**To:** airframe design
**Subject:** kick-off, line-patrol aircraft

A regional electricity grid operator is tendering for aircraft to photograph its overhead lines after storms. Crews work from forest tracks with no runway. They need a twin-boom fixed-wing aircraft that takes off and lands vertically on electric lift propellers and cruises on a petrol-driven pusher propeller. We plan for 150 aircraft a year.

**Flight**
- Span 3.2 m.
- 17.5 kg without camera and fuel, 22 kg at take-off. Above 25 kg the operator's flight permit lapses.
- Camera pack of 2.5 kg, 120 x 90 x 90 mm, with a 40 mm lens in the middle of its underside, looking straight down.
- 90 minutes of cruise at 25 m/s, plus four minutes of hover.
- Manoeuvres to 3.8 g. Touchdown at 1 m/s.
- Air from -10 to +35 °C, light rain, and hours parked in full sun.

**Interfaces**
- Propellers come from the operator's stock and aren't in our delivery: 22 inch for lift, on four M3 on a 20 mm circle, and 20 inch for the pusher, on four M5 on a 29 mm circle. Both have a 10 mm pilot.
- Lift supply 44.4 V nominal, to suit the operator's chargers.

**Handling**
- The outer wings come off and go on by hand, without tools. The rest must then fit a van rack 2.3 m long, 1.5 m wide and 0.7 m high.
- The tender requires that crews can exchange the landing legs, the tail and any lift motor on site with hand tools.

We build light airframes in small series. The shop can't laminate fibre and resin, and won't be able to during this contract.

## Design

## What 22 kg asks, and what I size for

My sum of the parts comes to about 20.2 kg dry. With 2.5 kg of camera and 2 kg of fuel that makes 24.7 kg, or 242 N, and I size everything for it.

- **Cruise:** the wing has 0.95 m². At 25 m/s it needs a lift coefficient of 242 / (0.61 × 625 × 0.95) = 0.67.
- **Pull-up:** 3.8 × 242 = 920 N of lift.
- **Control loads:** taken at 35 m/s, where the dynamic pressure is 750 Pa.

## Four rotors around a pusher

| Choice | Taken | Rejected | Why it loses |
|---|---|---|---|
| Lift | four rotors on the booms | three, one behind the pod | at an estimated 11 kg each they lift only 1.3 times 24.7 kg, against 1.8 with four, and the third stands in the pusher's place |
| Tail | flat stabiliser, two fins | inverted V at 35° | its peak is 550 × tan 35° = 385 mm above the booms' tail, about 0.75 m up; the rack allows 0.7 m |
| Wing joint | two, just outboard of the booms' axes | one in the middle | 313 N m at the joint against 133 N m, and every boom cable would part there |
| Boom | extruded aluminium | round 50 mm carbon tube | lighter, but a 32 mm opening for the speed controller takes 80° of its wall |

The booms stand 550 mm from the middle. A 22 inch disc has a radius of 280 mm, which leaves about 175 mm to the pod. The rotors are 1,172 mm apart lengthwise. Their propeller seats stand 21 mm above the booms. The rear discs reach 7 mm over the stabiliser's nose, about 25 mm above it.

The pusher's seat is 8 mm behind the cowling. A 20 inch propeller clears the ground by 79 mm.

## A wing that comes apart by hand

Two carbon caps of 12 x 3 mm, 38 mm apart, carry the bending. Half the lift acting 0.68 m out gives 313 N m, and 313 / (36 mm² × 38 mm) = 229 MPa, without counting relief from the wing's own weight.

At the seam, 30% of the lift acts 0.48 m out: 133 N m. The main joiner, a 30 x 27 mm carbon tube, sees 151 MPa. A smaller rear joiner fixes the panel's angle. The spar's web is three plies thick for 262 mm on both sides of the seam, where the joiners hand over their load.

A grooved pin snaps behind a sprung slider when the panel is pushed home. Pressing a button 2.8 mm frees it.

A 32 x 30 mm carbon tube runs from seam to seam. It takes the booms' pitching moment, and its ends are the main joiners' sleeves.

## Booms sized by what they hold

The section is 48 x 64 mm with a 1.2 mm wall. The controllers, 30 mm wide, and the cables set that size. Stress doesn't: a tail load of 750 Pa × 0.347 m² × 0.6 / 2 = 78 N a boom bends the weakest place, under the rear motor's cup, by 78 × 0.39 = 30 N m. On 1,300 mm³ that is 23 MPa. A bent bridge closes the section again there.

The motors sit sunk in spun cups, so that the propellers stay low. Vents in the cups let cooling air in and rain out.

## Torque at each axis

| Axis | Needs | Has |
|---|---|---|
| Lift motor, hover | 22 A × 0.056 N m/A = 1.2 N m | 1.7 N m, 3.1 peak |
| Pusher | about 24 N × 25 m/s / 0.6 = 1.0 kW | 3.8 kW |
| Elevator | 750 × 0.061 × 0.058 × 0.3 = 0.8 N m | 0.96 N m, 2.9 at stall |
| Aileron | 0.5 N m | 0.96 N m, 2.9 at stall |
| Rudder | 0.3 N m | 0.4 N m, 1.2 at stall |

The lift motors drive directly, on 8 mm shafts in two ball bearings each. Every control surface has its own servo: a 25 mm arm drives a 30 mm horn.

Full sun lengthens the ABS elevator against its plywood web. Grey skins parked in full sun at 35 °C can reach about 70 °C, 50 K above the workshop, so the outermost hinges need 420 mm × 80e-6 × 50 K = 1.7 mm, and the elevator's ends 473 mm × 80e-6 × 50 K = 1.9 mm. The middle hinges locate it, the others float 2 mm each way, and the end gaps are 2.3 mm, which leaves about a fifth for hotter skins; a float of 1.2 mm would cover a rise of 35 K and no more. The ailerons, with 400 mm to their farthest hinge, have at least as much. The floating hinges turn on 10 mm pins, so that each fork keeps 2 mm of cheek on both sides of its 6 mm slot.

## Landing on two springs

Each bow is a 48 x 4.76 mm strip of 7075-T6. A leg gives 29 mm under 540 N. At 1 m/s each of the four legs takes about 405 N, and 405 × 168 mm / 181 mm³ = 376 MPa at the pad's edge, against a yield near 500. If the whole moment reached the bolts, where two 5.5 mm holes leave 37 mm of width, it would be 487 MPa. That is with all four feet down together. On uneven ground two legs can take nearly all of it: up to 616 N each and 572 MPa at the pad's edge, past yield. The bows need a wider strip: at 80 mm the same sums give 418 MPa at the pad's edge and at most 485 at the bolts, for about 0.5 kg more on the aircraft. Longer legs would hardly lower the stress. A heel on each foot moves the tipping point aft for when the batteries are out.

## Making it without laminating

| Pieces | Material | Process | What it asks of the shape |
|---|---|---|---|
| Pod shells, wing and tail skins | ABS | vacuum-formed, routed | split shells; pod sides lean 3° |
| Ribs, webs, frames, trays | birch plywood | laser-cut | flat, with half-lap slots |
| Stringers, nose strips | spruce | sawn | straight |
| Fins, rudders, wing tips, saddles, hardpoints, lids, feet and other shaped fittings | PA12 | powder-printed | hollow bodies keep a way out for powder |
| Cowling | PA6-GF30 | injection-moulded | 1.6 mm wall, draft, rounded corners |
| Booms | 6063-T6 | extruded, sawn, routed | one section throughout |
| Ailerons, elevator | ABS | extruded, sawn | one shared section |
| Landing bows | 7075-T6 | laser-cut, rolled | constant thickness |
| Motor cups, bridges | 5052-H32 | spun; laser-cut, bent | round; one thickness |
| Backing strips in the booms | 6061-T6 | laser-cut | flat |
| Lock pins, sliders, springs | stainless steel | turned; laser-cut; coiled | small, plain |
| Camera pane; end plates of ailerons and elevator; battery pad, cable blocks | acrylic; ABS; foam | laser- or die-cut | flat |
| Circuit boards | FR4 | etched, populated | flat |

At 150 aircraft a year, forming plugs and two extrusion dies suit the long shapes. Printing suits the many hollow shapes that differ left and right. The cowling must stand engine heat and fuel, which rules out formed ABS, and at 150 a year a mould suits so large a shell better than printing.

Bought: carbon strips and tubes, motors, controllers, servos, engine, tank, batteries, autopilot and radios.

## Cables and fuel

Two six-cell packs in series give 44.4 V through a 150 A fuse. A 12-gauge pair feeds each controller. The looms part at plugs in the top of each boom, at the tail and at each wing seam. Fuel hoses are FKM, locked with union nuts; the feed hose is sealed where it passes the firewall.

## Building and servicing

Frames, floor and sill are bonded into the hull, then the deck goes on. Engine, tank and electronics follow. The centre wing is built in its lower skin, closed over its looms and bolted to the deck. Booms, tail, outer wings and covers come last.

Four M5 screws free a landing bow with both its legs. Four M4 screws free the tail, two in each boom. A lift motor has four M4 screws, reached from below, and its leads unplug from the speed controller once that controller's lid is off.

## Check against the brief

The model below still lacks the weight savings and the wider landing bows, and it can't be released until they are in.

| Target | Verdict |
|---|---|
| Span 3.2 m | met |
| 17.5 kg dry, 22 kg at take-off | **missed**: about 20.2 and 24.7 kg |
| Under 25 kg | not met until weight comes off; only 0.3 kg in hand by estimate, and the wider bows and the operator's five propellers, not counted here, use that up |
| Camera pack, 40 mm lens | met for room; the 48 mm window gives a full 40 mm lens a clear view to about 12° off the vertical, so a wider view needs a larger window, and we must ask the operator for the lens's angle; two straps through slots in the floor hold the pack, which would otherwise lie loose |
| 90 minutes at 25 m/s | to be tested; 2 kg of fuel allows 1.3 kg an hour at about 1 kW |
| Four minutes of hover | to be tested; 88 A uses 5.9 of 10 Ah |
| 3.8 g | to be tested; caps at 229 MPa and joiners at 151 hold by calculation against roughly 600 for carbon in compression, if the joiners are ordered with lengthwise fibres; bonded joints need a load test |
| Touchdown at 1 m/s | not shown; 376 MPa at the pad's edge, up to 487 at the bolt holes, but up to 572 at the edge on two feet; wider bows first, then a drop test |
| -10 to +35 °C, rain, sun | to be tested; by calculation full sun takes 1.7 of the hinges' 2 mm float and 1.9 of the 2.3 mm end gaps, and is likely to ripple the skins |
| Propeller interfaces, 44.4 V | met: four M3 on 20 mm, four M5 on 29 mm, 10 mm pilot bores; 2 × 22.2 V |
| Outer wings off by hand | met |
| Van rack | met: 2.03 x 1.35 x 0.62 m, joiners drawn out; 2.20 m long with two-bladed lift propellers on, turned lengthwise |
| Exchange on site | met, with hand tools |

**Weak spots**
- The excess mass is the price of sheet, plywood and aluminium where a laminated shell would be lighter. 2.7 kg must come off, and about 0.5 kg more for the wider bows, first with a smaller engine, since cruise needs 1.0 of its 3.8 kW, but mostly elsewhere, since the whole engine weighs 1.6 kg; what climb needs, and which other pieces can give up the rest, must be worked out. If that stops short of 22 kg, we must ask the operator whether a heavier aircraft will do that stays under 25 kg with its propellers on.
- The aircraft balances far aft, at an estimated 44% of the mean chord at take-off and 56% dry, and relies on its large tail. The neutral point must be worked out before it flies, and weight moved forward if the margin is too small.
- With batteries, hatch and outer wings off, it tips back at about 11°. Steeper ground calls for a stand under the tail, which isn't in the model yet.
- ABS skins grow more in the sun than the plywood they are bonded to. At 50 K about 0.4% of growth is held back, while a flat 0.9 mm skin buckles between stringers 42 mm apart at roughly 0.17%, so ripples are likely. Paler paint and closer stringers are needed, and the strain in the bonds is still to be calculated.

design.py (build123d, millimetres) builds the pieces and their assembly, and ends with product, the parts list, where each made piece names the folder of its shop programs. Its other words: bodies: what moves as one, the first standing still; joins: how the copies of a body hold; joints: a tree, each at 0 in the pose drawn; stops: copies that meet at the end of a range; loops: pins that close a linkage; springs: their two ends; order: each copy with the way it comes from, and how far; show: about six seconds of the product at work; carries: the load of its use; yearly: how many are made in a year; spec: the ratings, loads, sizes and flows of such a product; drives: what moves each axis; tools: tool points with their payload; balances: it walks, flies, swims or balances; harnesses: wires and cables with their ends, holds and runs, cut to length. Part 1 of 5:

FILE: design.py
"""Twin-boom lift-plus-cruise VTOL aircraft, propellers not fitted. x forward, y to the left, z up; x = 0 lies midway between the lift rotors."""

import functools
import math
from bisect import bisect
from collections import defaultdict, namedtuple
from itertools import accumulate

from build123d import *


BOND, PLAY = 0.15, 0.2  # epoxy line; play of tabs, slots and sleeves
PLY, THICK_PLY = 3, 6
EDGE_BREAK = 0.4  # chamfer on the open cut edges of metal pieces that are too long to tumble
INSERT_LENGTH = {3: 4, 4: 6, 5: 8, 6: 10}
CLEAR = {3: 3.4, 4: 4.5, 5: 5.5, 6: 6.6}
WASHER = {3: (3.2, 7, 0.5), 4: (4.3, 9, 0.8), 5: (5.3, 10, 1), 6: (6.4, 12, 1.6)}  # ISO 7089: bore, outside, thickness
POD_Z = 308  # the parting of hull and hatch above the ground; wing, booms and tail are measured from it

# Wing. Its frame: origin at the middle of the leading edge, z = 0 the chord plane; stations count aft from the leading edge.
SPAN, SEAM_Y, TIP_Y, SEAM = 3200, 570, 1530, 0.2
ROOT_CHORD, TIP_CHORD = 336, 238
WING_THICK, WING_CAMBER, INCIDENCE = 0.14, 0.02, 3  # NACA 2414
WING = Location((130, 0, POD_Z + 90), (0, -INCIDENCE, 0))
SKIN, EDGE, RIM = 0.9, 2.2, 0.08
TIP_ROWS = [(0.2, 0, 0, TIP_CHORD, 33.3, 0), (30, 9, -3, 230, 27, 15), (51, 40, -13, 202, 17, 32), (62, 98, -24, 146, 10, 45),
            (SPAN / 2 - TIP_Y - 2, 172, -33, 74, 6, 52)]  # curled tip: out, aft, up, chord, thickness, roll
TIP_CORE = [(1.3, 0.03, 0.87), (1.4, 0.04, 0.85), (1.7, 0.08, 0.81), (2.2, 0.2, 0.7)]  # wall, and the shares of the chord between which it is hollow
RIB_NOSE = 4  # the ribs stop at the strip that laps the skins' seam in the leading edge
STRINGER_W, STRINGER_H, STRINGER_SHARES = 2, 5, (0.315, 0.44, 0.565, 0.7)  # they divide the skins into fields that don't buckle
STRINGERS = {"Panel stringer": 950, "Stabiliser stringer": 1037, "Short stringer": 432, "Root stringer": 386}  # lengths
SPAR, CAP_W, CAP_T, WEB_MID = 62, 12, 3, 4  # main spar
DOUBLER = 262  # the web is three plies thick for this far on both sides of a seam: 960 N of shear at 5.7 g
CENTRE_RIBS = (107.5, 220, 335, 440)
PANEL_RIBS = dict(A=695, B=812, C=955, D=1100, E=1240, F=1380, G=1520)
END_RIB_Y, ROOT_RIB_Y = SEAM_Y - SEAM - PLY / 2, SEAM_Y + SEAM + THICK_PLY / 2
SPAR_END = PANEL_RIBS["G"] + PLY / 2
Joiner = namedtuple("Joiner", "station sleeve d bore reach lead_in")  # reach: into the panel
JOINERS = {"Main": Joiner(82.55, 32, 30, 27, 247, 1), "Rear": Joiner(205, 18, 16, 14, 222, 0.6)}  # the main sleeve lies along the spar's rear doubler
JOINER_Z, SLEEVE_LENGTH, CENTRE_REACH, SLEEVE_LEAD_IN = 5.5, 250, 247, 0.5
CABLE_WAY, TIE_BRIDGE = 151, (143, 74, -5.5)  # station; the bridge's station, y and top
COVER_FRONT, COVER_BACK, COVER_HALF, COVER_R, COVER_GAP = 85, 247, 95, 6, 0.5
COVER_BOSS = 2.4  # depth of the bosses that take the countersunk heads
COVER_SCREWS = [(station, side * (COVER_HALF - 9)) for station in (COVER_FRONT + 9, COVER_BACK - 9) for side in (1, -1)]
WELL_X, WELL_HALF = (-95, 25), 62  # opening from the wing bay down into the pod
WING_BOLTS = [(x, side * 73) for x in (14, -86) for side in (1, -1)]
BOLT_SEAT_Z = POD_Z + 78
BAY_BEAM, BAY_WAY = 10, (32, 16, 2.5)  # the wing bay's sides from the torque tube to the rear bolts; their cable way's length, height and z
BOOM_BOLTS = {104: 25, 84: 25, -56: 16, -110: 16}  # x: length
HARDPOINT_Y, HARDPOINT_RIM = (540, END_RIB_Y - PLY / 2), 2.5
LOCK, LOCK_D, LOCK_GROOVE, LOCK_T, LOCK_TRAVEL = 114, 10, 6, 3.04, 2.8  # station, pin, groove, slider's thickness and travel
LOCK_HOLE = LOCK_D + 1  # the joiners locate the panel, not the pin
LOCK_Y, SLIDER_HALF, SLIDER_Z, BUTTON_HALF, BUTTON_PROUD = HARDPOINT_Y[1] - 1.7, 9, (-4, 17), 4, 3
LOCK_SPRING = dict(wire=0.5, outer=5, active_coils=5, free_length=13, fitted_length=10)
PIN_NOSE, PIN_CONE, PIN_TAIL, PIN_GROOVE_W, PIN_THREAD = 19, 9, 16, 4, 6
PIN_GROOVE_Z = SEAM_Y - SEAM - LOCK_Y  # the groove is centred on the slider when the panel is pushed home, rib on rib

# Control surfaces. Their frame: y along the hinge, x forward, the horn toward -z.
FLAP_CHORD, FLAP_R, FLAP_WALL, FLAP_WEBS = 58, 9, 0.8, (6, 12, 24)  # ailerons and elevator share one section
SHROUD, WEB_AHEAD, FLAP_GAP, END_PLATE = 4.5, 12.5, 2.3, 1  # skin's edge and rear web ahead of the hinge; gap and closing plate at the ends
SWEEP = math.atan((ROOT_CHORD - TIP_CHORD) / (TIP_Y - SEAM_Y))
REAR_WEB = ROOT_CHORD - FLAP_CHORD - WEB_AHEAD
AILERON_Y, AILERON_Z, AILERON_TRIM = 824, 3.2, -3
AILERON_LENGTH = round((TIP_Y - FLAP_GAP - AILERON_Y) / math.cos(SWEEP))
AILERON_HINGES, AILERON_HORN = (50, 250, 460, 650), 215
ELEVATOR_HINGES, ELEVATOR_HORN, ELEVATOR_DROOP = (-470, -260, -50, 50, 260, 470), 15, 20
RUDDER_HINGES, RUDDER_HORN = (-22, -135, -228), -96
HINGE_D, HINGE_REACH, NOTCH_D, NOTCH_X = 4.7, 30, 11.5, 8.5
HINGE_HOLE = HINGE_D + 0.1
LOCATING_HINGES, HINGE_FLOAT, HINGE_PIN = {"Aileron": (250,), "Elevator": (50,)}, 2, (2, 10)  # the other hinges let the surface grow in the sun
HORN, ARM, LEVER_T, HORN_PEGS, PEG_D = 30, 25, 3.5, (16, 31), 3
LONG_LINK, SHORT_LINK, ROD_END = 90, 52, 21  # servo ahead of the hinge; a ball link's length
Servo = namedtuple("Servo", "name length width axis top ear ear_t bottom span pitch rows hole slot screw")
STANDARD = Servo("Servo", 40.4, 20, 10.1, -6, -16, 2.5, -42.7, 54.5, 49.5, (5, -5), 4.4, (-15, 15), (2.9, 9.5))
SLIM = Servo("Slim servo", 30, 10, 7.5, -5, -13, 2, -37, 42, 36, (0,), 2.4, (-12, 22), (2.2, 6.5))
LID = 1.6

# Pod. Its frame: z = 0 is the parting of hull and hatch.
POD_HALF, KEEL, CROWN, POD_WALL, POD_DRAFT = 108, -132, 120, 1.5, 3
POD = Location((0, 0, POD_Z))
FIREWALL_X, FIREWALL_T, HATCH_X, NOSE_START, NOSE_X = -210, 9, 155, 410, 692
CROWN_FULL, KEEL_FULL, NOSE_FULL = 2.4, 3, 2.15  # powers of the superellipses
DECK_TOP, DECK_FRONT, DECK_FULL = 90, HATCH_X - 0.4, 5
DECK_OPENINGS, POST_Z = (WELL_X, (-185, -110), (40, 105)), 53
INLET = [(-199, 8), (-160, 14), (-199, 66)]
AIR_WINDOW = (58, 90), (8, 54)  # y and z, in the firewall ahead of each cylinder
DUCT, DUCT_WALL, DUCT_LEAD = [(-201, 57), (-172, 70), (-154, 110)], 1, (-184, 78, 16)  # its wall in plan; x, y and diameter of the hole that passes the plug lead's cap, sealed after
FAIRING_ROWS = [(DECK_FRONT, 1, 1), (145, 1.05, 0.99), (136, 1.22, 0.97), (127, 1.52, 0.94), (116, 1.68, 0.9), (104, 1.72, 0.85), (91, 1.72, 0.77)]  # x, width, height
FAIRING_TRIM = [(90, 42), (103.5, 80), (124, 105)]  # x, y: it ends 0.7 thick on the wing
SILL_W = 14
FRAMES_X, BATTERY_FRAME_X, NOSE_FRAME_X = (-150, 30, 152), 408, 597
FLOOR_Z, SHELF_Z, FLOOR_HALF, BAY_HALF, BAY_R = -112, -66, 66, 71, 30
TANK, TANK_X, TANK_STRAPS, TANK_STUB = (230, 136, 100), 15, (-40, 100), 17  # its bung looks forward, so that the clunk lies aft
FLOOR_WINDOWS, DRAINS_X, DRAIN_HOLE = ((-102, -58), (-22, 20), (40, 82), (118, 144)), (-140, 40, 142), 5  # the tank's bays drain through the keel
PORT_X, PORT_D, PANE_D, PANE_T = 295, 50, 54, 2  # the payload's window in the belly
CAMERA, CAMERA_STRAPS, CAMERA_SLOT_Y = (120, 90, 90), (246, 344), 50  # the payload's size, and the slots for its straps
PACK, PACK_X, PACK_Y, PACK_STRAPS = (168, 65, 58), 511, 33.5, (470, 545)
STOP_X, STOP_H, STOP_TENONS = PACK_X - PACK[0] / 2 - 0.5 - THICK_PLY / 2, 10, [(-50, -26), (26, 50)]  # the lip behind the packs
SMALL_PACK, PAD_T, STRAP_W, STRAP_T = (138, 46, 25), 3, 20, 1.5
MAGNET_X, DOWEL_X = (470, 510, 550, 585), 610  # four pairs a side hold four times the suction on the hatch at 35 m/s
FLOOR_TAB, PIN_HOLE = 80, 4.6  # the floor's tab in the battery frame; the holes for the hatch's dowels and bolts
FUSE, FUSE_Z, FUSE_EAR, FUSE_PITCH, FUSE_STUDS = (24, 56, 26), -94, 3.5, 66, 30  # holder on the battery frame
LATCH_SHARE, LATCH_KNOB_X, LATCH_TRAVEL, LATCH_SLOT, LATCH_DEPTH = 0.09, 208, 14, (204, 240), 6
CARRIER, CARRIER_X, POWER_BOARD, POWER_X, BOARD_T, SPACER = (112, 90), -30, (72, 130), 200, 1.6, 6
BATTERY_PADS, BATTERY_PAD_HOLE = [(26, 14), (26, -14)], 5.8
AVIONICS_SCREWS = [(x, side * 54) for x in (-62, 52) for side in (1, -1)]
POWER_SCREWS = [(POWER_X + x, side * 84) for x in (-24, 24) for side in (1, -1)]
NIPPLES_X, NIPPLE_SHARE, NIPPLE_HOLE = {"vent": 92, "fill": 128}, 0.07, 6.2  # in the deck's left side, 35 above the tank
SWITCHES_X, SWITCH_SHARE = {"Ignition switch": 325, "Arming switch": 370}, 0.06  # left of the nose, away from the fuel and the pusher
PROBE_X, PROBE_SHARE, PROBE_THREAD = 365, 0.26, 8  # the airspeed probe under the left side

# Cowling and engine, in the pod's frame.
THRUST_Z, COWL_END, COWL_WALL, COWL_BAND, COWL_DRAFT = 25, -398, 1.6, 16, 0.3
COWL_ROWS = [(FIREWALL_X - COWL_BAND, POD_HALF - COWL_DRAFT, KEEL + COWL_DRAFT, 70, 0), (-262, 106.8, -126, 68, 0), (-298, 105, -111, 64, 2), (-332, 102, -81, 57, 5), (-360, 98, -41, 49, 9), (-381, 92, -2, 42, 14)]  # x, half width, bottom, top, crease
COWL_R = 1  # in every inside corner; the face behind it has one wall more
SPINNER = [(-250, 41.5), (-335, 37.5), (COWL_END, 29)]  # x, radius
OUTLET_Y, OUTLET, OUTLET_LIP, HUB_HOLE, HUB_PROUD = 61, (46, 26), 2, 54, 8
SCOOP_ROWS, SCOOP_R = [(FIREWALL_X - PLAY, 64, -171), (-250, 62, -163), (-285, 59, -138), (-318, 56, -90)], 12  # chin scoop: x, width, bottom
COWL_SCREWS = (0.12, 0.27, 0.4, 0.6, 0.73, 0.88)  # shares of the way round the belly
ISOLATOR_D, ISOLATOR_H, ISOLATOR_NUT, ENGINE_PATTERN = 20, 20, 6, 60
CYLINDERS, SILENCER_Y, PIPE_X, PIPE_END = {1: -49, -1: -61}, 57, 8, -152  # in the engine's frame; each stack stands out through the cowling
EXHAUST_D, EXHAUST_SLOT = 32, 20  # a stack's hole in the cowling, and the slot by which the cowling slides over it
ENGINE = Location((FIREWALL_X - ISOLATOR_H, 0, THRUST_Z))
STACKS = [(ENGINE.position.X + x + PIPE_X, side * SILENCER_Y) for side, x in CYLINDERS.items()]
ENGINE_BOLTS = [(y * ENGINE_PATTERN / 2, z * ENGINE_PATTERN / 2) for y in (1, -1) for z in (1, -1)]
THROTTLE = Location((-300, 22, -24))
THROTTLE_SERVO = THROTTLE * Pos(SHORT_LINK, 0, ARM - HORN)
FUEL_HOLE, THROTTLE_HOLE, SENSOR_HOLE = (-7, -67, 7), (-32, -64, 13), (-40, 25, 13)  # y, z and diameter in the firewall; sealed after the leads are in
BRACKET_SCREWS = [(-34, -14), (-14, -14)]  # y, z from the throttle servo's axis

# Booms. Their frame: origin on the boom's axis.
BOOM_Y, BOOM_Z = 550, POD_Z + 32
BOOM_W, BOOM_H, BOOM_R, BOOM_WALL = 48, 64, 18, 1.2
ROTOR_X, BOOM_END, NOSE_SEAM = 586, -855, -20
BOOM_X = (BOOM_END, ROTOR_X + NOSE_SEAM)
SPIGOT, SPIGOT_WALL, SPIGOT_PLAY, SPIGOT_SCREWS = 50, 2, 0.5, (14, 38)  # the play takes the extrusion's scatter
BOOM_CABLE_X, PLUG_SLOT, ACCESS_D = -21, (42, 23, 5), {4: 8, 5: 11}  # the looms of wing and boom meet in the slot: length, width, corner
BACKING_X, BACKING, BACKING_T = min(BOOM_BOLTS), (40, BOOM_W - 2 * BOOM_R, 3), 3.04  # the strip under the rearmost bolt: length, width, corner
LOOM_BLOCKS, LOOM_BLOCK_T, LOOM_HOLE = {1: (55, 180, 305), -1: (-83, -195, -305)}, 8, (-11, -6, 7.5)  # x ahead of and behind the slot; y, z and diameter
CUP_D, CUP_T, CUP_TOP, CUP_R, NOSE_PAD, PAD_SLEEVE = 77, 1.52, 45, 7.94, 4, 7
MOTOR_D, MOTOR_H, MOTOR_Z, MOTOR_PCD, PROP_PCD = 70, 34, 19, 32, 20  # the propellers' seats stand 20 or more over boom and tail
CUP_Z = MOTOR_Z - CUP_T
MOTOR_HOLES = [(MOTOR_PCD / 2 * math.cos(math.radians(a)), MOTOR_PCD / 2 * math.sin(math.radians(a))) for a in (45, 135, 225, 315)]
PHASE_R, PHASE_D, SHAFT_HOLE = 22, 12, 10  # the motor leads' hole, and the room for the shaft's end
GROMMET_D, GROMMET_BORE, GROMMET_LIP = 16, 8, 2
VENT_D, VENT_ANGLES = 9, (54, 78, 102, 126)  # in the cup's corner beside the boom: air in, rain out
BRIDGE_LENGTH, BRIDGE_W, BRIDGE_H, BRIDGE_T, BRIDGE_R = 90, BOOM_W - 2 * BOOM_WALL - PLAY, 18, 1.9, 2
ESC, ESC_X, ESC_Z = (70, 30, 16), 160, -14  # it hangs from ESC_Z with its fins down, ESC_X from its motor
ESC_OPENING, ESC_LID, ESC_SCREWS, CLINCH_HOLE = (110, 32, 6), (146, 38, 8), (64, -64), 4.2  # length, width, corner
BOOM_NOSE_ROWS = [(NOSE_SEAM, 48, 64, 18, 0, 0), (4, 46, 57, 18, 0, 3), (21, 36, 39, 15, 0, 10), (31, 20, 18, 8, 0, 23)]  # x, width, height, corner, y, z
SADDLE_W, SADDLE_Z, SADDLE_POCKET = 43, (24.5, 45), ((117, 146), (-14, 12), (20, 44))  # under the wing: its skirts end 0.9 thick, its pocket has a roof of 1.6
SADDLE_WALL = 4  # beside its hollows
SADDLE_ROWS = [(205, 16, 12, 5, 0, 28), (176, 28, 21, 9, 0, 28), (152, 38, 31, 13, -2, 32), (133, 50, 42, 17, -7, 40), (116, 56, 48, 19, -10, 45), (90, 47, 40, 16, -5, 39), (60, 32, 28, 12, 0, 35)]
TRAILING_ROWS = [(-196, 47, 29, 5, -0.5, 25), (-222, 45, 25, 8, -0.5, 24.5), (-256, 38, 20, 9, 0, 24.6), (-292, 24, 14, 6, 0, 26)]  # the boom swells into the trailing edge
TRAILING_TRIM = (26, 32, 48, 85)  # degrees up the boom's corner at each row: the blend ends 0.8 thick
LIP_SLOPE, LIP_TRIM = 30, [(-30, -1.5), (-18.5, 6), (2, 6), (15, -1.5)]  # y and height across that slope: it ends 0.8 thick on the leading edge

# Tail. The stabiliser's frame is like the wing's; the fins stand in the boom's frame.
STAB = Location((-858, 0, POD_Z + 54))
STAB_HALF, STAB_CHORD, STAB_THICK, STAB_SKIN = 525, 330, 30, 0.55
STAB_HINGE = STAB_CHORD - FLAP_CHORD
ELEVATOR_ENDS = (FLAP_GAP - STAB_HALF, STAB_HALF - FLAP_GAP)
STAB_SPAR, STAB_SPAR_D, STAB_PIN, STAB_SCREWS, STAB_CABLE = 85, 20, 24, (48, 200), 115
STAB_RIBS, STAB_END_T, STAB_GRIP = (-378, -233, -88, 88, 233, 378), 6, 18
STAB_STRINGERS, SERVO_STRINGERS = (66, 99, 131, 163, 195, 227), (163, 195)  # stations; the second stop at the servo's bay
FIN_CANT, FIN_WALL, FIN_KNEE = 23, 0.85, (12, 18)
FIN_ROWS = [(26, -884, -1220, 30), (256, -1140, -1327, 15), (271, -1168, -1334, 13), (280, -1205, -1338, 10)]  # height on the canted plane, leading edge, trailing edge, thickness
VENTRAL_ROWS = [(-127, 24, -1250, -1277, 5), (-29, 9, -900, -1232, 28)]  # z, out, leading edge, trailing edge, thickness
SOCKET_ROWS = [(BOOM_END, 48, 64, 18, 0, 0), (-905, 48, 63, 18, 3, 0), (-965, 37, 52, 15, 8, 0), (-1030, 18, 30, 8, 10, 0)]
RUDDER_FOOT_X, RUDDER_SWEEP, RUDDER_CHORDS = -1140, 29, (74, 50)
LOWER_FIN_Z, LOWER_FIN_NOSE = -33, -918  # its point ends 1 thick
FIN_PEG_D, FIN_PEG_SLOT, FIN_BRIDGE_W, FIN_BRIDGE_T, FIN_LAND = 4, 5.4, 10, 3, 22  # in the lower fin's seam: pegs, the rear one's slot, their bridges, and the land at its nose
FIN_DOWELS, FIN_DOWEL_D, FIN_DOWEL_Z, FIN_CABLE_X = (-1015, -1095), 6, (-4, 66), -985

BOW_X, BOW_W, BOW_T = (-179, 180), 48, 4.76  # in 7075-T6 a leg springs 29 under 540 N; the four take 31 J, a sink of 1.6 m/s
BOW_FLAT, BOW_R, BOW_ANGLE, BOW_LEG, BOW_RAKE, HEEL = 78, 115, 76, 76, 9, 14
BOW = Location((-2, 0, KEEL - 6), (0, BOW_RAKE, 0))  # the middle of its upper face, from its station in the pod
BOW_BOLTS = [(x, y) for x in (12, -12) for y in (28, -28)]

UP, DOWN, FORE, AFT, LEFT, RIGHT = (0, 0, 1), (0, 0, -1), (1, 0, 0), (-1, 0, 0), (0, 1, 0), (0, -1, 0)
CUT, KEEP, SIDES, HAND = Mode.SUBTRACT, Mode.INTERSECT, (1, -1), {1: "left", -1: "right"}


# ---------------------------------------------------------------- features and frames

def block(xs, ys, zs, mode=Mode.ADD, at=Location()):
    """A box between the given faces."""
    (x0, x1), (y0, y1), (z0, z1) = sorted(xs), sorted(ys), sorted(zs)
    add(at * Solid.make_box(x1 - x0, y1 - y0, z1 - z0, Plane((x0, y0, z0))), mode=mode)


def boss(start, way, d, length, mode=Mode.ADD, at=Location()):
    """A cylinder from start along way."""
    add(at * Solid.make_cylinder(d / 2, length, Plane(start, z_dir=way)), mode=mode)


def bore(start, way, d, length, at=Location()):
    boss(start, way, d, length, CUT, at)


def window(xs, ys, r=0.0, mode=CUT):
    """In a sketch: a rectangle between the given edges."""
    with Locations((sum(xs) / 2, sum(ys) / 2)):
        if r:
            RectangleRounded(abs(xs[1] - xs[0]), abs(ys[1] - ys[0]), r, mode=mode)
        else:
            Rectangle(abs(xs[1] - xs[0]), abs(ys[1] - ys[0]), mode=mode)


def holes(points, d, mode=CUT):
    with Locations(*points):
        Circle(d / 2, mode=mode)


def about(middle, width):
    return middle - width / 2, middle + width / 2


def spot(frame, *point):
    """A point of a frame, in the frame above it."""
    return (frame * Pos(*point)).position


def heading(frame, *way):
    return spot(frame, *way) - frame.position


def facing(point, way):
    return Plane(tuple(point), z_dir=tuple(way)).location


def lengthwise(y):
    """Stands a flat piece upright along x, like a rib."""
    return Location((0, y, 0), (90, 0, 0))


def crosswise(x):
    """Stands a flat piece upright along y, like a frame or a web."""
    return Plane((x, 0, 0), LEFT, FORE).location


def handed(at, side, flat=False):
    """The place on that side for what lies at at on the left. A flat piece is turned over for it."""
    if side > 0:
        return at
    origin, x, z = (Vector(v.X, -v.Y, v.Z) for v in (at.position, heading(at, *FORE), heading(at, *UP)))
    return Plane(origin, x, -z if flat else z).location


def other_hand(piece):
    with BuildPart() as part:
        add(piece)
        mirror(about=Plane.XZ, mode=Mode.REPLACE)
    return part.part


def tube(outside, inside, length):
    with BuildPart() as part:
        with BuildSketch():
            Circle(outside / 2)
            if inside:
                Circle(inside / 2, mode=CUT)
        extrude(amount=length)
    return part.part


# ---------------------------------------------------------------- wing and tail sections

def naca(u):
    """Half thickness of a NACA four-digit section of thickness 1, closed at the trailing edge."""
    return 5 * (0.2969 * math.sqrt(u) - 0.126 * u - 0.3516 * u ** 2 + 0.2843 * u ** 3 - 0.1036 * u ** 4)


def chord_at(y):
    return ROOT_CHORD - max(abs(y) - SEAM_Y, 0) * math.tan(SWEEP)


@functools.cache
def wing_foil(chord=ROOT_CHORD, thick=None):
    """A section as its chord and the height of its upper (1) or lower (-1) face at a share of the chord."""
    edge, thick = EDGE * max(chord, TIP_CHORD) / ROOT_CHORD, thick or WING_THICK * chord

    def height(u, side):
        camber = (0.8 * u - u * u) / 0.16 if u < 0.4 else (0.2 + 0.8 * u - u * u) / 0.36
        return thick * WING_CAMBER / WING_THICK * camber + side * (thick * naca(u) + u * edge / 2)
    return chord, height


@functools.cache
def stab_foil():
    """Symmetric, and filled out behind so that it runs into the elevator's nose."""
    hinge = STAB_HINGE / STAB_CHORD
    fill = FLAP_R - STAB_THICK * naca(hinge) - hinge * EDGE / 2
    return STAB_CHORD, lambda u, side: side * (STAB_THICK * naca(u) + fill * (u / hinge) ** 3 * (1 - u) / (1 - hinge) + u * EDGE / 2)


@functools.cache
def foil_arcs(foil, side, inset=0.0):
    """One face as a chain of tangent arcs from nose to tail, inset inside the outer surface."""
    chord, height = foil
    knots = [(Vector(-inset, 0), Vector(-0.06, side).normalized())]
    for u in (0.02, 0.1, 0.3, 0.5, 0.72, 1):
        way = Vector(-chord * 1e-6, height(u + 1e-6, side) - height(u, side)).normalized()
        knots.append((Vector(-u * chord, height(u, side)) + Vector(-way.Y * (u < 1), way.X) * side * inset, way))
    arcs = []
    for (a, s), (b, t) in zip(knots, knots[1:]):
        v, bend = b - a, 2 * (1 - s.dot(t))
        reach = (math.sqrt(v.dot(s + t) ** 2 + bend * v.dot(v)) - v.dot(s + t)) / bend
        joint = (a + s * reach + b - t * reach) / 2
        arcs.append(Edge.make_tangent_arc(a, s, joint))
        arcs.append(Edge.make_tangent_arc(joint, arcs[-1] % 1, b))
    return arcs


def foil_face(foil, inset=0.0):
    top, low = (foil_arcs(foil, side, inset) for side in SIDES)
    return Face(Wire([*top, Edge.make_line(top[-1] @ 1, low[-1] @ 1), *low]))


def foil_z(foil, station, side, inset=0.0):
    arc = next(a for a in foil_arcs(foil, side, inset) if (a @ 1).X <= -station)
    centre = arc.arc_center
    return centre.Y + math.copysign(math.sqrt(arc.radius ** 2 - (station + centre.X) ** 2), (arc @ 0.5).Y - centre.Y)


def on_top_skin(station, y):
    """A frame on the centre wing's upper face, z pointing out."""
    behind, here, ahead = (foil_z(wing_foil(), station + d, 1) for d in (1, 0, -1))
    return facing((-station, y, here), (behind - ahead, 0, 2))


def straight_body(foil, y0, y1, inset=0.0):
    return Solid.extrude(lengthwise(y0) * foil_face(foil, inset), (0, y1 - y0, 0))


@functools.cache
def panel_body(inset=0.0, side=1, past=0.0):
    """The left panel: each arc of the root section runs out as a cone. An inset holds for the face on that side."""
    apex = Vector(-inset, SEAM_Y + ROOT_CHORD / math.tan(SWEEP), -side * inset)
    near, far = apex.Y - TIP_Y - 100, apex.Y - SEAM_Y + 100
    faces, tails = [], []
    for face in SIDES:
        for arc in foil_arcs(wing_foil(), face, inset):
            a, b, c = ((Vector((arc @ t).X, SEAM_Y, (arc @ t).Y) - apex).normalized() for t in (0, 0.5, 1))
            axis = (b - a).normalized().cross((c - b).normalized()).normalized()
            angle = (a - axis * a.dot(axis)).get_angle(c - axis * c.dot(axis))
            faces.append(Face.revolve(Edge.make_line(apex + a * far, apex + a * near), angle, Axis(apex, axis)))
        tails += [apex + c * reach for reach in (far, near)[::face]]
    stock = Solid.make_box(400, TIP_Y - SEAM_Y - SEAM + 2 * past, 100, Plane((-380, SEAM_Y + SEAM - past, -50)))
    return min(stock.split(Shell([*faces, Face(Wire.make_polygon(tails))]), Keep.ALL), key=lambda solid: solid.volume)


def foil_wire(foil, at):
    """A closed section for lofts."""
    chord, height = foil
    shares = [1 - math.cos(k * math.pi / 32) for k in range(17)]
    faces = [[Vector(-u * chord, 0, height(u, side)) for u in shares] for side in SIDES]
    return at * Wire([*(Edge.make_spline(points, parameters=list(range(17))) for points in faces), Edge.make_line(faces[0][-1], faces[1][-1])])


def core_wire(foil, at, wall, first, last):
    """The room inside a printed section, between two shares of its chord."""
    chord, height = foil
    shares = [first + (last - first) * (k / 8) ** 1.5 for k in range(9)]
    top, low = ([Vector(-u * chord, 0, height(u, side) - side * wall) for u in shares] for side in SIDES)
    curves = [Edge.make_spline(points, parameters=list(range(9))) for points in (top, low[::-1])]
    return at * Wire([curves[0], Edge.make_line(top[-1], low[-1]), curves[1], Edge.make_line(low[0], top[0])])


def flap_face(r, chord, wall=0.0):
    """A control surface's section: a round nose about the hinge and two flat flanks."""
    lean = flap_lean(r, chord)
    r -= wall
    tail = min(chord, (r - 0.6 * math.cos(lean)) / math.sin(lean))
    (a, b), (d, c) = ([(-r * math.sin(lean), side * r * math.cos(lean)), (-tail, side * (r - tail * math.sin(lean)) / math.cos(lean))] for side in SIDES)
    return Face(Wire([Edge.make_three_point_arc(d, (r, 0), a), Edge.make_line(a, b), Edge.make_line(b, c), Edge.make_line(c, d)]))


def flap_lean(r=FLAP_R, chord=FLAP_CHORD):
    return math.asin((r - 0.9) / chord)


FLANK = Rot(0, math.degrees(flap_lean()), 0) * Pos(0, 0, -FLAP_R)  # the lower flank of that section
AILERON = Location((FLAP_CHORD / math.cos(SWEEP) - chord_at(AILERON_Y), AILERON_Y, AILERON_Z), (0, 0, -math.degrees(SWEEP)))
ELEVATOR = Location((-STAB_HINGE, 0, 0))
BOOM = Location((0, BOOM_Y, BOOM_Z))
FIN = Location((0, *FIN_KNEE), (-FIN_CANT, 0, 0))  # in the left boom's frame: z runs up the canted fin
RUDDER = Pos(RUDDER_FOOT_X, 0, FIN_ROWS[0][0]) * Rot(0, -RUDDER_SWEEP, 0) * Rot(-90, 0, 0)


def fin_row(height):
    low, high = FIN_ROWS[:2]
    return [a + (b - a) * (height - low[0]) / (high[0] - low[0]) for a, b in zip(low, high)]


def fin_section(height, nose, tail, thick, at=Location()):
    return (nose - tail, lambda u, side: side * (thick * naca(u) + u * 0.9)), at * Location((nose, 0, height), (90, 0, 0))


def fin_half(point):
    (chord, height), at = fin_section(*fin_row(point.Z))
    return height((at.position.X - point.X) / chord, 1)


def servo_seat(hinge, horn_y, ahead, servo, surface):
    """The servo's frame, such that its lid lies flush. surface gives the skin's z in the hinge's frame under a point."""
    middle = servo.length / 2 - servo.axis
    behind, here, before = (surface(spot(hinge, ahead + middle + d, horn_y + servo.ear * (1 if servo is STANDARD else -1), 0)) for d in (-20, 0, 20))
    slope = (before - behind) / 40
    return hinge * Location((ahead, horn_y, here - slope * middle + servo.width / 2 + PLAY + LID), (0, -math.degrees(math.atan(slope)), 0))


AILERON_SERVO = servo_seat(AILERON, AILERON_HORN, LONG_LINK, STANDARD, lambda p: foil_z(wing_foil(chord_at(p.Y)), -p.X, -1) - AILERON_Z)
ELEVATOR_SERVO = servo_seat(ELEVATOR, ELEVATOR_HORN, LONG_LINK, STANDARD, lambda p: foil_z(stab_foil(), -p.X, -1))
RUDDER_SERVO = servo_seat(RUDDER, RUDDER_HORN, SHORT_LINK, SLIM, lambda p: -fin_half(p))


# ---------------------------------------------------------------- pod and boom sections

def arch(x, half, high, full, mid=0.0):
    """Half a superellipse across x, from the left side to the right, leaning in by the draft."""
    lean = math.tan(math.radians(POD_DRAFT)) * abs(high)
    turns = [k * math.pi / 400 for k in range(401)]
    rise = [abs(math.sin(t)) ** (2 / full) if 0 < k < 400 else 0 for k, t in enumerate(turns)]
    fine = [Vector(x, (half - lean * r) * math.copysign(abs(math.cos(t)) ** (2 / full), math.cos(t)), mid + high * r) for t, r in zip(turns, rise)]
    run = [0, *accumulate((b - a).length for a, b in zip(fine, fine[1:]))]
    steps = [(bisect(run, s := run[-1] * k / 16) - 1, s) for k in range(1, 16)]
    points = [fine[0], *(fine[i] + (fine[i + 1] - fine[i]) * ((s - run[i]) / (run[i + 1] - run[i])) for i, s in steps), fine[-1]]
    ways = [Vector(0, -lean, way * high).normalized() * (run[-1] / 16) for way in SIDES]
    return Edge.make_spline(points, ways, parameters=list(range(17)), scale=False)


def nose_share(x, inset=0.0):
    """The nose's section at x as a share of the barrel's."""
    return (1 - (max(x - NOSE_START, 0) / (NOSE_X - inset - NOSE_START)) ** NOSE_FULL) ** (1 / NOSE_FULL)


def pod_arch(x, side, inset=0.0):
    share, (high, full) = nose_share(x, inset), ((CROWN, CROWN_FULL) if side > 0 else (KEEL, KEEL_FULL))
    return arch(x, (POD_HALF - inset) * share, (high - side * inset) * share, full)


def closed(edge):
    return Wire([edge, Edge.make_line(edge @ 1, edge @ 0)])


def pod_face(x, side, inset):
    """The upper or lower section at x, laid flat."""
    return crosswise(x).inverse() * Face(closed(pod_arch(x, side, inset)))


def pod_barrel(x0, x1, side, inset=0.0):
    return Solid.extrude(Face(closed(pod_arch(x0, side, inset))), (x1 - x0, 0, 0))


@functools.cache
def pod_body(start, side, inset=0.0):
    """The upper or lower half of the barrel from start, with the round nose."""
    rows = [NOSE_START + (NOSE_X - inset - NOSE_START) * math.sin(math.radians(a)) for a in range(0, 89, 8)]
    return pod_barrel(start, NOSE_START, side, inset).fuse(Solid.make_loft([closed(pod_arch(x, side, inset)) for x in rows]))


def pod_plan(start, inset):
    """The pod's outline at the parting."""
    rows = [NOSE_START + (NOSE_X - inset - NOSE_START) * math.sin(math.radians(a)) for a in range(0, 85, 6)]
    left = [(x, (POD_HALF - inset) * nose_share(x, inset)) for x in rows]
    right = [(x, -y) for x, y in left]
    corners = [left[0], (start, left[0][1]), (start, right[0][1]), right[0]]
    return Face(Wire([Edge.make_spline([*right, (NOSE_X - inset, 0), *left[::-1]], [FORE, AFT]), *map(Edge.make_line, corners, corners[1:])]))


def on_pod(x, side, share, inset=0.0):
    """A frame on the barrel, a share of the way round from the left; z points out, x forward."""
    edge = pod_arch(x, side, inset)
    return Plane(edge @ share, FORE, (edge % share).cross(Vector(FORE)) * side).location


def boom_wire(x, w=BOOM_W, h=BOOM_H, r=BOOM_R, y=0.0, z=0.0, inset=0.0):
    face = Face.make_rect(w - 2 * inset, h - 2 * inset, Plane((x, y, z), LEFT, FORE))
    return face.fillet_2d(r - inset, face.vertices()).outer_wire()


def boom_body(x0, x1, inset=0.0):
    return Solid.extrude(Face(boom_wire(x0, inset=inset)), (x1 - x0, 0, 0))


def wing_station(x):
    """The station of the wing's underside above x."""
    return -spot(WING.inverse(), x, 0, POD_Z + 69).X


def under_wing(x, inset=0.0):
    """The height of the wing's underside at x."""
    return spot(WING, -wing_station(x), 0, foil_z(wing_foil(), wing_station(x), -1, inset)).Z


# ---------------------------------------------------------------- servo bays

def lid_outline(servo, hand=1, grow=0.0):
    """The lid's edges in x and y, in the servo's frame: origin on the output's axis in the arm's plane, the case toward -y."""
    return about(servo.length / 2 - servo.axis, servo.span + 8 + 2 * grow), sorted((hand * (servo.bottom - 3.5 - grow), hand * (12 + grow)))


def lid_screws(servo, hand=1):
    xs, ys = lid_outline(servo, hand, -4.5)
    return [(x, y) for x in xs for y in ys]


def servo_screws(servo):
    return [(x, z) for x in about(servo.length / 2 - servo.axis, servo.pitch) for z in servo.rows]


def servo_posts(servo, zs):
    """Two posts under the servo's ears, with pilot holes."""
    middle = servo.length / 2 - servo.axis
    for side in SIDES:
        block((middle + side * (servo.length / 2 + 0.3), middle + side * (servo.span / 2 + 1)), (servo.ear - 10, servo.ear), zs)
    for x, z in servo_screws(servo):
        bore((x, servo.ear, z), RIGHT, round(0.78 * servo.screw[0], 1), 10)


def servo_bay(servo, at, hand=1):
    """Cuts the lid's recess, the opening between four corner pads, and the pilot holes."""
    seat = -servo.width / 2 - PLAY
    (wide_x, wide_y), (slim_x, slim_y) = lid_outline(servo, hand, -2.5), lid_outline(servo, hand, -9)
    block(*lid_outline(servo, hand, 0.3), (seat - 8, seat), CUT, at)
    block(wide_x, slim_y, (seat - 1, seat + 8), CUT, at)
    block(slim_x, wide_y, (seat - 1, seat + 8), CUT, at)
    for x, y in lid_screws(servo, hand):
        bore((x, y, seat), UP, 1.7, 8, at)


def lid_opening(at):
    """The cut-out for a standard servo's lid in a lower skin, seen from above."""
    xs, ys = lid_outline(STANDARD, 1, 0.6)
    middle, way = spot(at, sum(xs) / 2, sum(ys) / 2, -STANDARD.width / 2 - LID), heading(at, *FORE)
    face = Face.make_rect(xs[1] - xs[0], ys[1] - ys[0], Plane((middle.X, middle.Y, 0), (way.X, way.Y, 0)))
    return face.fillet_2d(4.6, face.vertices())


def servo_lid(servo):
    seat = -servo.width / 2 - PLAY
    with BuildPart() as lid:
        with BuildSketch(Plane.XY.offset(seat)):
            window(*lid_outline(servo), 4, Mode.ADD)
            window(servo.slot, about(0, LEVER_T + 1.5), 1)
            holes(lid_screws(servo), 2.4)
        extrude(amount=-LID)
        servo_posts(servo, (seat, servo.width / 2 - 1))
    return lid.part


def make_servo_lid_left():
    return servo_lid(STANDARD)


def make_servo_lid_right():
    return other_hand(servo_lid(STANDARD))


def make_fin_lid_left():
    return other_hand(servo_lid(SLIM))


def make_fin_lid_right():
    return servo_lid(SLIM)


def servo_frame(at, room):
    """Bonded inside a lower skin; takes the lid's screws"""
    with BuildPart() as frame:
        block(*lid_outline(STANDARD, 1, 6), (-20, -STANDARD.width / 2 + 1.5), at=at)
        block(*lid_outline(STANDARD), (-20, -STANDARD.width / 2 + 5.5), at=at)
        add(room, mode=KEEP)
        servo_bay(STANDARD, at)
    return frame.part


@functools.cache
def make_servo_frame_left():
    return servo_frame(AILERON_SERVO, panel_body(SKIN + BOND, -1))


def make_servo_frame_right():
    return other_hand(make_servo_frame_left())


def make_elevator_servo_frame():
    return servo_frame(ELEVATOR_SERVO, straight_body(stab_foil(), -100, 100, STAB_SKIN + BOND))


# ---------------------------------------------------------------- skins

def skin(outer, inner, side, cutouts):
    with BuildPart() as shell:
        add(outer)
        block((10, -400), (-SPAN, SPAN), (side * RIM, -side * 60), CUT)
        add(inner, mode=CUT)
        if cutouts:
            extrude(cutouts, amount=50, both=True, mode=CUT)
    return shell.part


def centre_cutouts(side):
    with BuildSketch() as plan:
        if side > 0:
            window((-COVER_FRONT, -COVER_BACK), about(0, 2 * COVER_HALF), COVER_R, Mode.ADD)
            for hand in SIDES:
                window(about(-LOCK, 2 * BUTTON_HALF + 2.4), about(hand * LOCK_Y, 5), 1.7, Mode.ADD)
        else:
            window([-wing_station(x) for x in WELL_X], about(0, 2 * WELL_HALF), 10, Mode.ADD)
            holes([(-wing_station(x), y) for x, y in WING_BOLTS], 8, Mode.ADD)
            holes([(-wing_station(x), hand * BOOM_Y) for x in BOOM_BOLTS for hand in SIDES], 7, Mode.ADD)
            for hand in SIDES:
                window(about(-wing_station(BOOM_CABLE_X), PLUG_SLOT[0]), about(hand * BOOM_Y, PLUG_SLOT[1]), PLUG_SLOT[2], Mode.ADD)
    return plan.sketch


def centre_skin(side):
    half = SEAM_Y - SEAM
    return skin(straight_body(wing_foil(), -half, half), straight_body(wing_foil(), -SEAM_Y - 1, SEAM_Y + 1, SKIN), side, centre_cutouts(side))


def make_centre_upper_skin():
    return centre_skin(1)


def make_centre_lower_skin():
    return centre_skin(-1)


def aileron_cutout():
    """Corners of the aileron's bay in the left panel's skins."""
    def edge(y):
        return (FLAP_CHORD + SHROUD) / math.cos(SWEEP) - chord_at(y), y
    start, end = AILERON_Y - FLAP_GAP, TIP_Y + 10
    return [(-400, start), edge(start), edge(end), (-400, end)]


@functools.cache
def panel_skin(side):
    with BuildSketch() as plan:
        Polygon(*aileron_cutout(), align=None)
        fillet(plan.vertices(), 3.2)
        if side < 0:
            add(lid_opening(AILERON_SERVO))
    return skin(panel_body(), panel_body(SKIN, side, 1), side, plan.sketch)


def make_panel_upper_skin_left():
    return panel_skin(1)


def make_panel_lower_skin_left():
    return panel_skin(-1)


def make_panel_upper_skin_right():
    return other_hand(panel_skin(1))


def make_panel_lower_skin_right():
    return other_hand(panel_skin(-1))


def stab_skin(side):
    with BuildSketch() as plan:
        window((SHROUD - STAB_HINGE, -400), about(0, SPAN), mode=Mode.ADD)
        if side < 0:
            add(lid_opening(ELEVATOR_SERVO))
    half = STAB_HALF - SEAM
    return skin(straight_body(stab_foil(), -half, half), straight_body(stab_foil(), -half - 1, half + 1, STAB_SKIN), side, plan.sketch)


def make_stabiliser_upper_skin():
    return stab_skin(1)


def make_stabiliser_lower_skin():
    return stab_skin(-1)


def cover_outline():
    with BuildSketch() as plan:
        window((-COVER_FRONT - COVER_GAP, COVER_GAP - COVER_BACK), about(0, 2 * (COVER_HALF - COVER_GAP)), COVER_R - COVER_GAP, Mode.ADD)
    return plan.sketch


def make_wing_cover():
    with BuildPart() as cover:
        add(straight_body(wing_foil(), -100, 100))
        extrude(cover_outline(), amount=50, mode=KEEP)
        add(straight_body(wing_foil(), -101, 101, SKIN), mode=CUT)
        for point in COVER_SCREWS:
            at = on_top_skin(*point)
            boss((0, 0, -COVER_BOSS), UP, 8.6, COVER_BOSS - SKIN / 2, at=at)
            bore((0, 0, 1), DOWN, CLEAR[3], 4, at)
            add(at * Solid.make_cone(4.36, 0, 4.36, Plane((0, 0, 1), z_dir=DOWN)), mode=CUT)  # ISO 10642 M3
    return cover.part


# ---------------------------------------------------------------- wing structure

def cap_z(y, side):
    """The inner face of a spar cap; it runs straight from the seam to the tip."""
    root, tip = (min(side * foil_z(wing_foil(chord), station, side, SKIN + PLAY) for station in about(SPAR, CAP_W)) for chord in (ROOT_CHORD, TIP_CHORD))
    return side * (root + (tip - root) * max(abs(y) - SEAM_Y, 0) / (TIP_Y - SEAM_Y) - CAP_T)


def rear_web_station(y):
    return REAR_WEB if abs(y) < SEAM_Y else chord_at(y) - (FLAP_CHORD + WEB_AHEAD) / math.cos(SWEEP)


def rear_web_z(y, side):
    return foil_z(wing_foil(chord_at(y)), rear_web_station(y) + PLY / 2, side, SKIN + PLAY)


def cap_notches():
    """Lets a piece of the centre wing reach the spar's web between its caps."""
    for side in SIDES:
        block(about(-SPAR, CAP_W + 2 * PLAY), (-SPAN, SPAN), (cap_z(0, side) - side * PLAY, side * 50), CUT)


def stringer_z(foil, station, side, wall=SKIN):
    """The middle of a stringer that stands on the inside of a skin."""
    return side * (min(side * foil_z(foil, edge, side, wall + 0.05) for edge in about(station, STRINGER_W)) - STRINGER_H / 2)


def stringer_notches(foil, stations, wall=SKIN, skew=0.0):
    """In a rib's sketch."""
    for station in stations:
        for side in SIDES:
            window(about(-station, STRINGER_W + BOND + skew * station / foil[0]), (stringer_z(foil, station, side, wall) - side * (STRINGER_H / 2 + 0.1), side * 50))


def wing_rib(y, thick=PLY, lock_hole=0.0):
    """Drops over the spar's web, and inboard of the aileron over the rear web too, with half-lap slots; the spar caps and the stringers lie in its notches."""
    foil, web = wing_foil(chord_at(y + thick / 2)), rear_web_station(y)
    stations, skew = [share * chord_at(y) for share in STRINGER_SHARES], thick * math.tan(SWEEP) * (y > SEAM_Y)
    doubled = abs(y - SEAM_Y) < DOUBLER
    with BuildPart() as rib:
        with BuildSketch():
            add(foil_face(foil, SKIN + BOND))
            window((0, -RIB_NOSE), (-50, 50))
            window((22 - foil[0] if y < AILERON_Y else PLY / 2 + PLAY - web, -400), (-50, 50))
            for side in SIDES:
                window(about(-SPAR, CAP_W + PLAY), (cap_z(y, side) - side * 0.05, side * 50))
            stringer_notches(wing_foil(chord_at(y)), stations, skew=skew)
            window(about(-SPAR, (3 if doubled else 1) * PLY + PLAY), (WEB_MID, -50))
            if doubled:
                window((-SPAR, -SPAR - 8), (-3, WEB_MID))
            holes([(-34, 3)], round(foil[0] / 17))
            if y < AILERON_Y:
                window(about(-web, PLY + PLAY + skew), (WEB_MID, -50))
                for joiner in JOINERS.values():
                    holes([(-joiner.station, JOINER_Z)], joiner.sleeve + PLAY)
                window(about(-CABLE_WAY, 46), about(JOINER_Z, 22), 10)
            else:
                for front, back in zip(stations, stations[1:]):
                    window((-front - 4, 4 - back), [foil_z(foil, back, side, SKIN) - side * 4.5 for side in SIDES], 4)
            if lock_hole:
                holes([(-LOCK, JOINER_Z)], lock_hole)
        extrude(amount=thick / 2, both=True)
    return rib.part


def make_centre_rib():
    return wing_rib(CENTRE_RIBS[0])


def make_joiner_rib():
    return wing_rib(CENTRE_RIBS[-1])


def make_end_rib():
    return wing_rib(END_RIB_Y, lock_hole=LOCK_HOLE)


def make_root_rib():
    return wing_rib(ROOT_RIB_Y, THICK_PLY, PIN_THREAD + PLAY)


def make_panel_rib_a():
    return wing_rib(PANEL_RIBS["A"])


def make_panel_rib_b():
    return wing_rib(PANEL_RIBS["B"])


def make_panel_rib_c():
    return wing_rib(PANEL_RIBS["C"])


def make_panel_rib_d():
    return wing_rib(PANEL_RIBS["D"])


def make_panel_rib_e():
    return wing_rib(PANEL_RIBS["E"])


def make_panel_rib_f():
    return wing_rib(PANEL_RIBS["F"])


def make_panel_rib_g():
    return wing_rib(PANEL_RIBS["G"])


def web(ys, top, low, ribs, hinges=(), hinge_z=0.0, mid=WEB_MID):
    """A shear web from ys[0] to ys[1], with a slot from above for each (place, width) of ribs."""
    with BuildPart() as part:
        with BuildSketch():
            Polygon((ys[0], low[0]), (ys[1], low[1]), (ys[1], top[1]), (ys[0], top[0]), align=None)
            for y, width in ribs:
                window(about(y, width + PLAY), (mid, 50))
            if hinges:
                holes([(y, hinge_z) for y in hinges], HINGE_HOLE)
        extrude(amount=PLY / 2, both=True)
    return part.part


CENTRE_SLOTS = [(side * y, PLY) for y in (*CENTRE_RIBS, END_RIB_Y) for side in SIDES]
PANEL_SLOTS = [(ROOT_RIB_Y, THICK_PLY), *((y, PLY) for y in PANEL_RIBS.values())]
CENTRE_ENDS, PANEL_ENDS = about(0, 2 * (SEAM_Y - SEAM)), (SEAM_Y + SEAM, SPAR_END)
PANEL_CAP = round(PANEL_ENDS[1] - PANEL_ENDS[0])


def make_centre_spar_web():
    return web(CENTRE_ENDS, *([cap_z(0, side)] * 2 for side in SIDES), CENTRE_SLOTS)


def make_centre_rear_web():
    return web(CENTRE_ENDS, *([rear_web_z(0, side)] * 2 for side in SIDES), CENTRE_SLOTS)


def make_panel_spar_web():
    return web(PANEL_ENDS, *([cap_z(y, side) for y in PANEL_ENDS] for side in SIDES), PANEL_SLOTS)

def doubler(ys, ribs):
    """Bonded to one face of a spar's web and to both caps; the rear one also to the main sleeve, along its whole length."""
    return web(ys, *([cap_z(y, side) for y in ys] for side in SIDES), [(y, thick) for y, thick in ribs if ys[0] < y < ys[1]])


def make_centre_spar_doubler():
    return doubler((SEAM_Y - DOUBLER, CENTRE_ENDS[1]), CENTRE_SLOTS)


def make_panel_spar_doubler():
    return doubler((PANEL_ENDS[0], SEAM_Y + DOUBLER), PANEL_SLOTS)


def make_stringer(name):
    with BuildPart() as stringer:
        with BuildSketch():
            Rectangle(STRINGER_W, STRINGER_H)
        extrude(amount=STRINGERS[name])
    return stringer.part


NOSE_STRIPS = {"Centre nose strip": (wing_foil(), SKIN, 2 * SEAM_Y - 1), "Panel nose strip": (wing_foil(TIP_CHORD), SKIN, PANEL_CAP - 1),
               "Stabiliser nose strip": (stab_foil(), STAB_SKIN, 2 * STAB_HALF - 1)}  # section, skin, length


def nose_strip_section(name):
    """Its corners as (z, x)."""
    foil, wall, _ = NOSE_STRIPS[name]
    stations = (wall + 0.35, wall + 1.4, RIB_NOSE - 0.1)
    return [(round(foil_z(foil, station, side, wall + 0.08), 2), -station) for side in SIDES for station in stations[::side]]


def make_nose_strip(name):
    """A bevelled strip, to which both skins are bonded."""
    with BuildPart() as strip:
        with BuildSketch(Plane.ZX):
            Polygon(*nose_strip_section(name), align=None)
        extrude(amount=NOSE_STRIPS[name][2] / 2, both=True)
    return strip.part


def make_panel_rear_web():
    """Runs along the aileron's hinge, and is measured from the aileron's root."""
    def along(y):
        return (y - spot(AILERON, WEB_AHEAD, 0, 0).Y) / math.cos(SWEEP)
    slots = [(along(y), thick + 0.4) for y, thick in ((ROOT_RIB_Y, THICK_PLY), (PANEL_RIBS["A"], PLY), (PANEL_RIBS["B"], PLY))]
    return web([along(y + PLAY * way) for y, way in zip(PANEL_ENDS, SIDES)], *([rear_web_z(y, side) for y in PANEL_ENDS] for side in SIDES), slots, AILERON_HINGES, AILERON_Z)


def make_hinge_block():
    with BuildPart() as part:
        with BuildSketch():
            RectangleRounded(24, 15, 2)
            holes([(0, 0)], HINGE_HOLE)
        extrude(amount=THICK_PLY / 2, both=True)
    return part.part


def make_main_sleeve_cap():
    """Bonded into the bore, where it stops the joiner."""
    return tube(JOINERS["Main"].d - PLAY, 4, PLY)


def make_rear_sleeve_cap():
    return tube(JOINERS["Rear"].d - PLAY, 4, PLY)


def torque_tube_seat():
    """Open toward the spar, so that no feather edge is left."""
    main = JOINERS["Main"]
    bore((-main.station, -SEAM_Y, JOINER_Z), LEFT, main.sleeve + PLAY, 2 * SEAM_Y)
    block((-SPAR - 1.5 * PLY + PLAY, -main.station), (-SEAM_Y, SEAM_Y), about(JOINER_Z, 18), CUT)


def make_wing_bay():
    """The box under the wing cover: it takes the four wing bolts into the innermost ribs and both webs, and its thick sides carry the pod's pitching moment to the torque tube."""
    half, world, back = CENTRE_RIBS[0] - PLY / 2 - BOND, WING.inverse(), REAR_WEB - PLY / 2
    front, main = SPAR + CAP_W / 2 + PLAY, JOINERS["Main"]
    with BuildPart() as room:
        add(straight_body(wing_foil(), 2 - half, half - 2, SKIN + 1.3))
        block((-front - 2, 2 - back), (-half, half), (-50, 50), KEEP)
        for x, y in WING_BOLTS:
            block(about(x, 20), (y * 0.87, math.copysign(half, y)), (BOLT_SEAT_Z - 30, BOLT_SEAT_Z), CUT, world)
            block(about(x, 6), (y * 1.1, math.copysign(half, y)), about(BOLT_SEAT_Z, 100), CUT, world)
        for station, y in COVER_SCREWS:
            bore((0, 0, 0), DOWN, 12, 9, on_top_skin(station, y))
        for side in SIDES:
            bore((-main.station, side * half, JOINER_Z), (0, -side, 0), main.sleeve + 5, 13)
            block((-main.station, -wing_station(WING_BOLTS[-1][0])), (side * (half - BAY_BEAM), side * half), (-50, 50), CUT)
    with BuildPart() as bay:
        add(straight_body(wing_foil(), -half, half, SKIN + 0.05))
        block((-front, -back), (-half, half), (-50, 50), KEEP)
        add(room.part, mode=CUT)
        with BuildSketch(Plane.XY.offset(8)):
            window((-COVER_FRONT - 10, 10 - COVER_BACK), about(0, 2 * COVER_HALF - 20), 14, Mode.ADD)
        extrude(amount=40, mode=CUT)
        with BuildSketch():
            window([-wing_station(x) for x in WELL_X], about(0, 2 * WELL_HALF), 10, Mode.ADD)
        extrude(amount=-40, mode=CUT)
        with BuildSketch(Plane.XZ):
            with Locations((-CABLE_WAY, BAY_WAY[2])):
                SlotOverall(*BAY_WAY[:2])
        extrude(amount=half, both=True, mode=CUT)
        station, y, top = TIE_BRIDGE
        for side in SIDES:
            block(about(-station, 8), about(side * y, 14), (foil_z(wing_foil(), station, -1, SKIN + 1), top))
            block(about(-station, 8), about(side * y, 8), (top - 6, top - 2), CUT)
            block((-front, -SPAR - PLY / 2 - BOND), (side * (half - 14), side * half), [cap_z(0, face) - face * PLAY for face in SIDES])
        torque_tube_seat()
        for x, y in WING_BOLTS:
            bore((x, y, BOLT_SEAT_Z), DOWN, CLEAR[6], 20, world)
        for station, y in COVER_SCREWS:
            bore((0, 0, 0), DOWN, 9.4, COVER_BOSS, on_top_skin(station, y))
            bore((0, 0, 0), DOWN, 4, 10, on_top_skin(station, y))
    return bay.part


def boom_insert_z(x):
    return round(under_wing(x, SKIN + BOND) + 0.8, 1)


def boom_bolt_holes():
    for x, length in BOOM_BOLTS.items():
        top = BOOM_Z + BOOM_H / 2
        bore((x, BOOM_Y, boom_insert_z(x) + INSERT_LENGTH[5]), DOWN, 6, 14, WING.inverse())
        bore((x, BOOM_Y, top), UP, 5.4, length, WING.inverse())


def hardpoint_pockets(bays, ys):
    """Pockets between two stations, inside a rim along both skins; a post is left round each of the boom's bolts."""
    with BuildPart() as pockets:
        for stations in bays:
            block([-station for station in stations], ys, (-50, 50))
        add(straight_body(wing_foil(), 500, 600, SKIN + HARDPOINT_RIM), mode=KEEP)
        for x in BOOM_BOLTS:
            bore((x, BOOM_Y, BOOM_Z), UP, 13, 100, WING.inverse())
    return pockets.part


def make_front_hardpoint():
    """Takes the boom's front bolts into the spar's front doubler; alike on both sides of the boom's plane."""
    back = SPAR - 1.5 * PLY - BOND
    pockets = [hardpoint_pockets([(16 + HARDPOINT_RIM, back - 4)], (BOOM_Y + side * 2.5, BOOM_Y + side * 20)) for side in SIDES]
    with BuildPart() as part:
        add(straight_body(wing_foil(), 2 * BOOM_Y - HARDPOINT_Y[1], HARDPOINT_Y[1], SKIN + 0.05))
        block((-16, -back), (0, SPAN), (-50, 50), KEEP)
        add(pockets, mode=CUT)
        cap_notches()
        boom_bolt_holes()
    return part.part


@functools.cache
def make_rear_hardpoint_left():
    """Takes the boom's rear bolts into the torque tube, carries the rear sleeve, and houses the panel lock."""
    (inner, outer), rear = HARDPOINT_Y, JOINERS["Rear"]
    bays = [(CABLE_WAY + 26, rear.station - 11.5), (rear.station + 11.5, REAR_WEB - 4)]
    pockets = [hardpoint_pockets(bays, (BOOM_Y + 2.5, outer)), hardpoint_pockets(bays, (inner, BOOM_Y - 2.5)), hardpoint_pockets([about(LOCK, 24)], (inner, outer - 9))]
    with BuildPart() as part:
        add(straight_body(wing_foil(), inner, outer, SKIN + 0.05))
        block((-SPAR - 1.5 * PLY - BOND, PLY / 2 - REAR_WEB), (0, SPAN), (-50, 50), KEEP)
        add(pockets, mode=CUT)
        cap_notches()
        torque_tube_seat()
        with BuildSketch(Plane.XZ):
            holes([(-rear.station, JOINER_Z)], rear.sleeve + PLAY, Mode.ADD)
            window(about(-CABLE_WAY, 46), about(JOINER_Z + 1, 30), 8, Mode.ADD)
        extrude(amount=-SEAM_Y, mode=CUT)
        block(about(-wing_station(BOOM_CABLE_X), PLUG_SLOT[0] - 3), (inner, BOOM_Y + PLUG_SLOT[1] / 2 - 1), (0, -30), CUT)
        boom_bolt_holes()
        slot = (2 * LOCK_Y - outer, outer)
        block(about(-LOCK, 2 * SLIDER_HALF + 0.5), slot, (SLIDER_Z[0] - LOCK_TRAVEL, SLIDER_Z[1]), CUT)
        block(about(-LOCK, 2 * BUTTON_HALF + 0.5), slot, (0, 50), CUT)
        block(about(-LOCK, LOCK_SPRING["outer"] + 0.6), (outer - LOCK_SPRING["outer"] - 0.6, outer), (SLIDER_Z[0], SLIDER_Z[0] - LOCK_SPRING["fitted_length"]), CUT)
        bore((-LOCK, outer, JOINER_Z), RIGHT, LOCK_HOLE, outer - inner)
    return part.part


def make_rear_hardpoint_right():
    return other_hand(make_rear_hardpoint_left())


def make_lock_slider():
    """Its spring holds the lower edge of the hole in the pin's groove; the button stands out of the skin by more than its travel."""
    hole = LOCK_D + 0.6
    with BuildPart() as slider:
        with BuildSketch():
            window(about(0, 2 * SLIDER_HALF), SLIDER_Z, 1, Mode.ADD)
            window(about(0, 2 * BUTTON_HALF), (0, round(foil_z(wing_foil(), LOCK, 1) + BUTTON_PROUD, 1)), 1.5, Mode.ADD)
            with Locations((0, JOINER_Z + (hole + 1 - LOCK_GROOVE) / 2 - 0.05)):
                SlotOverall(hole + 1, hole, rotation=90, mode=CUT)
        extrude(amount=LOCK_T / 2, both=True)
    return slider.part
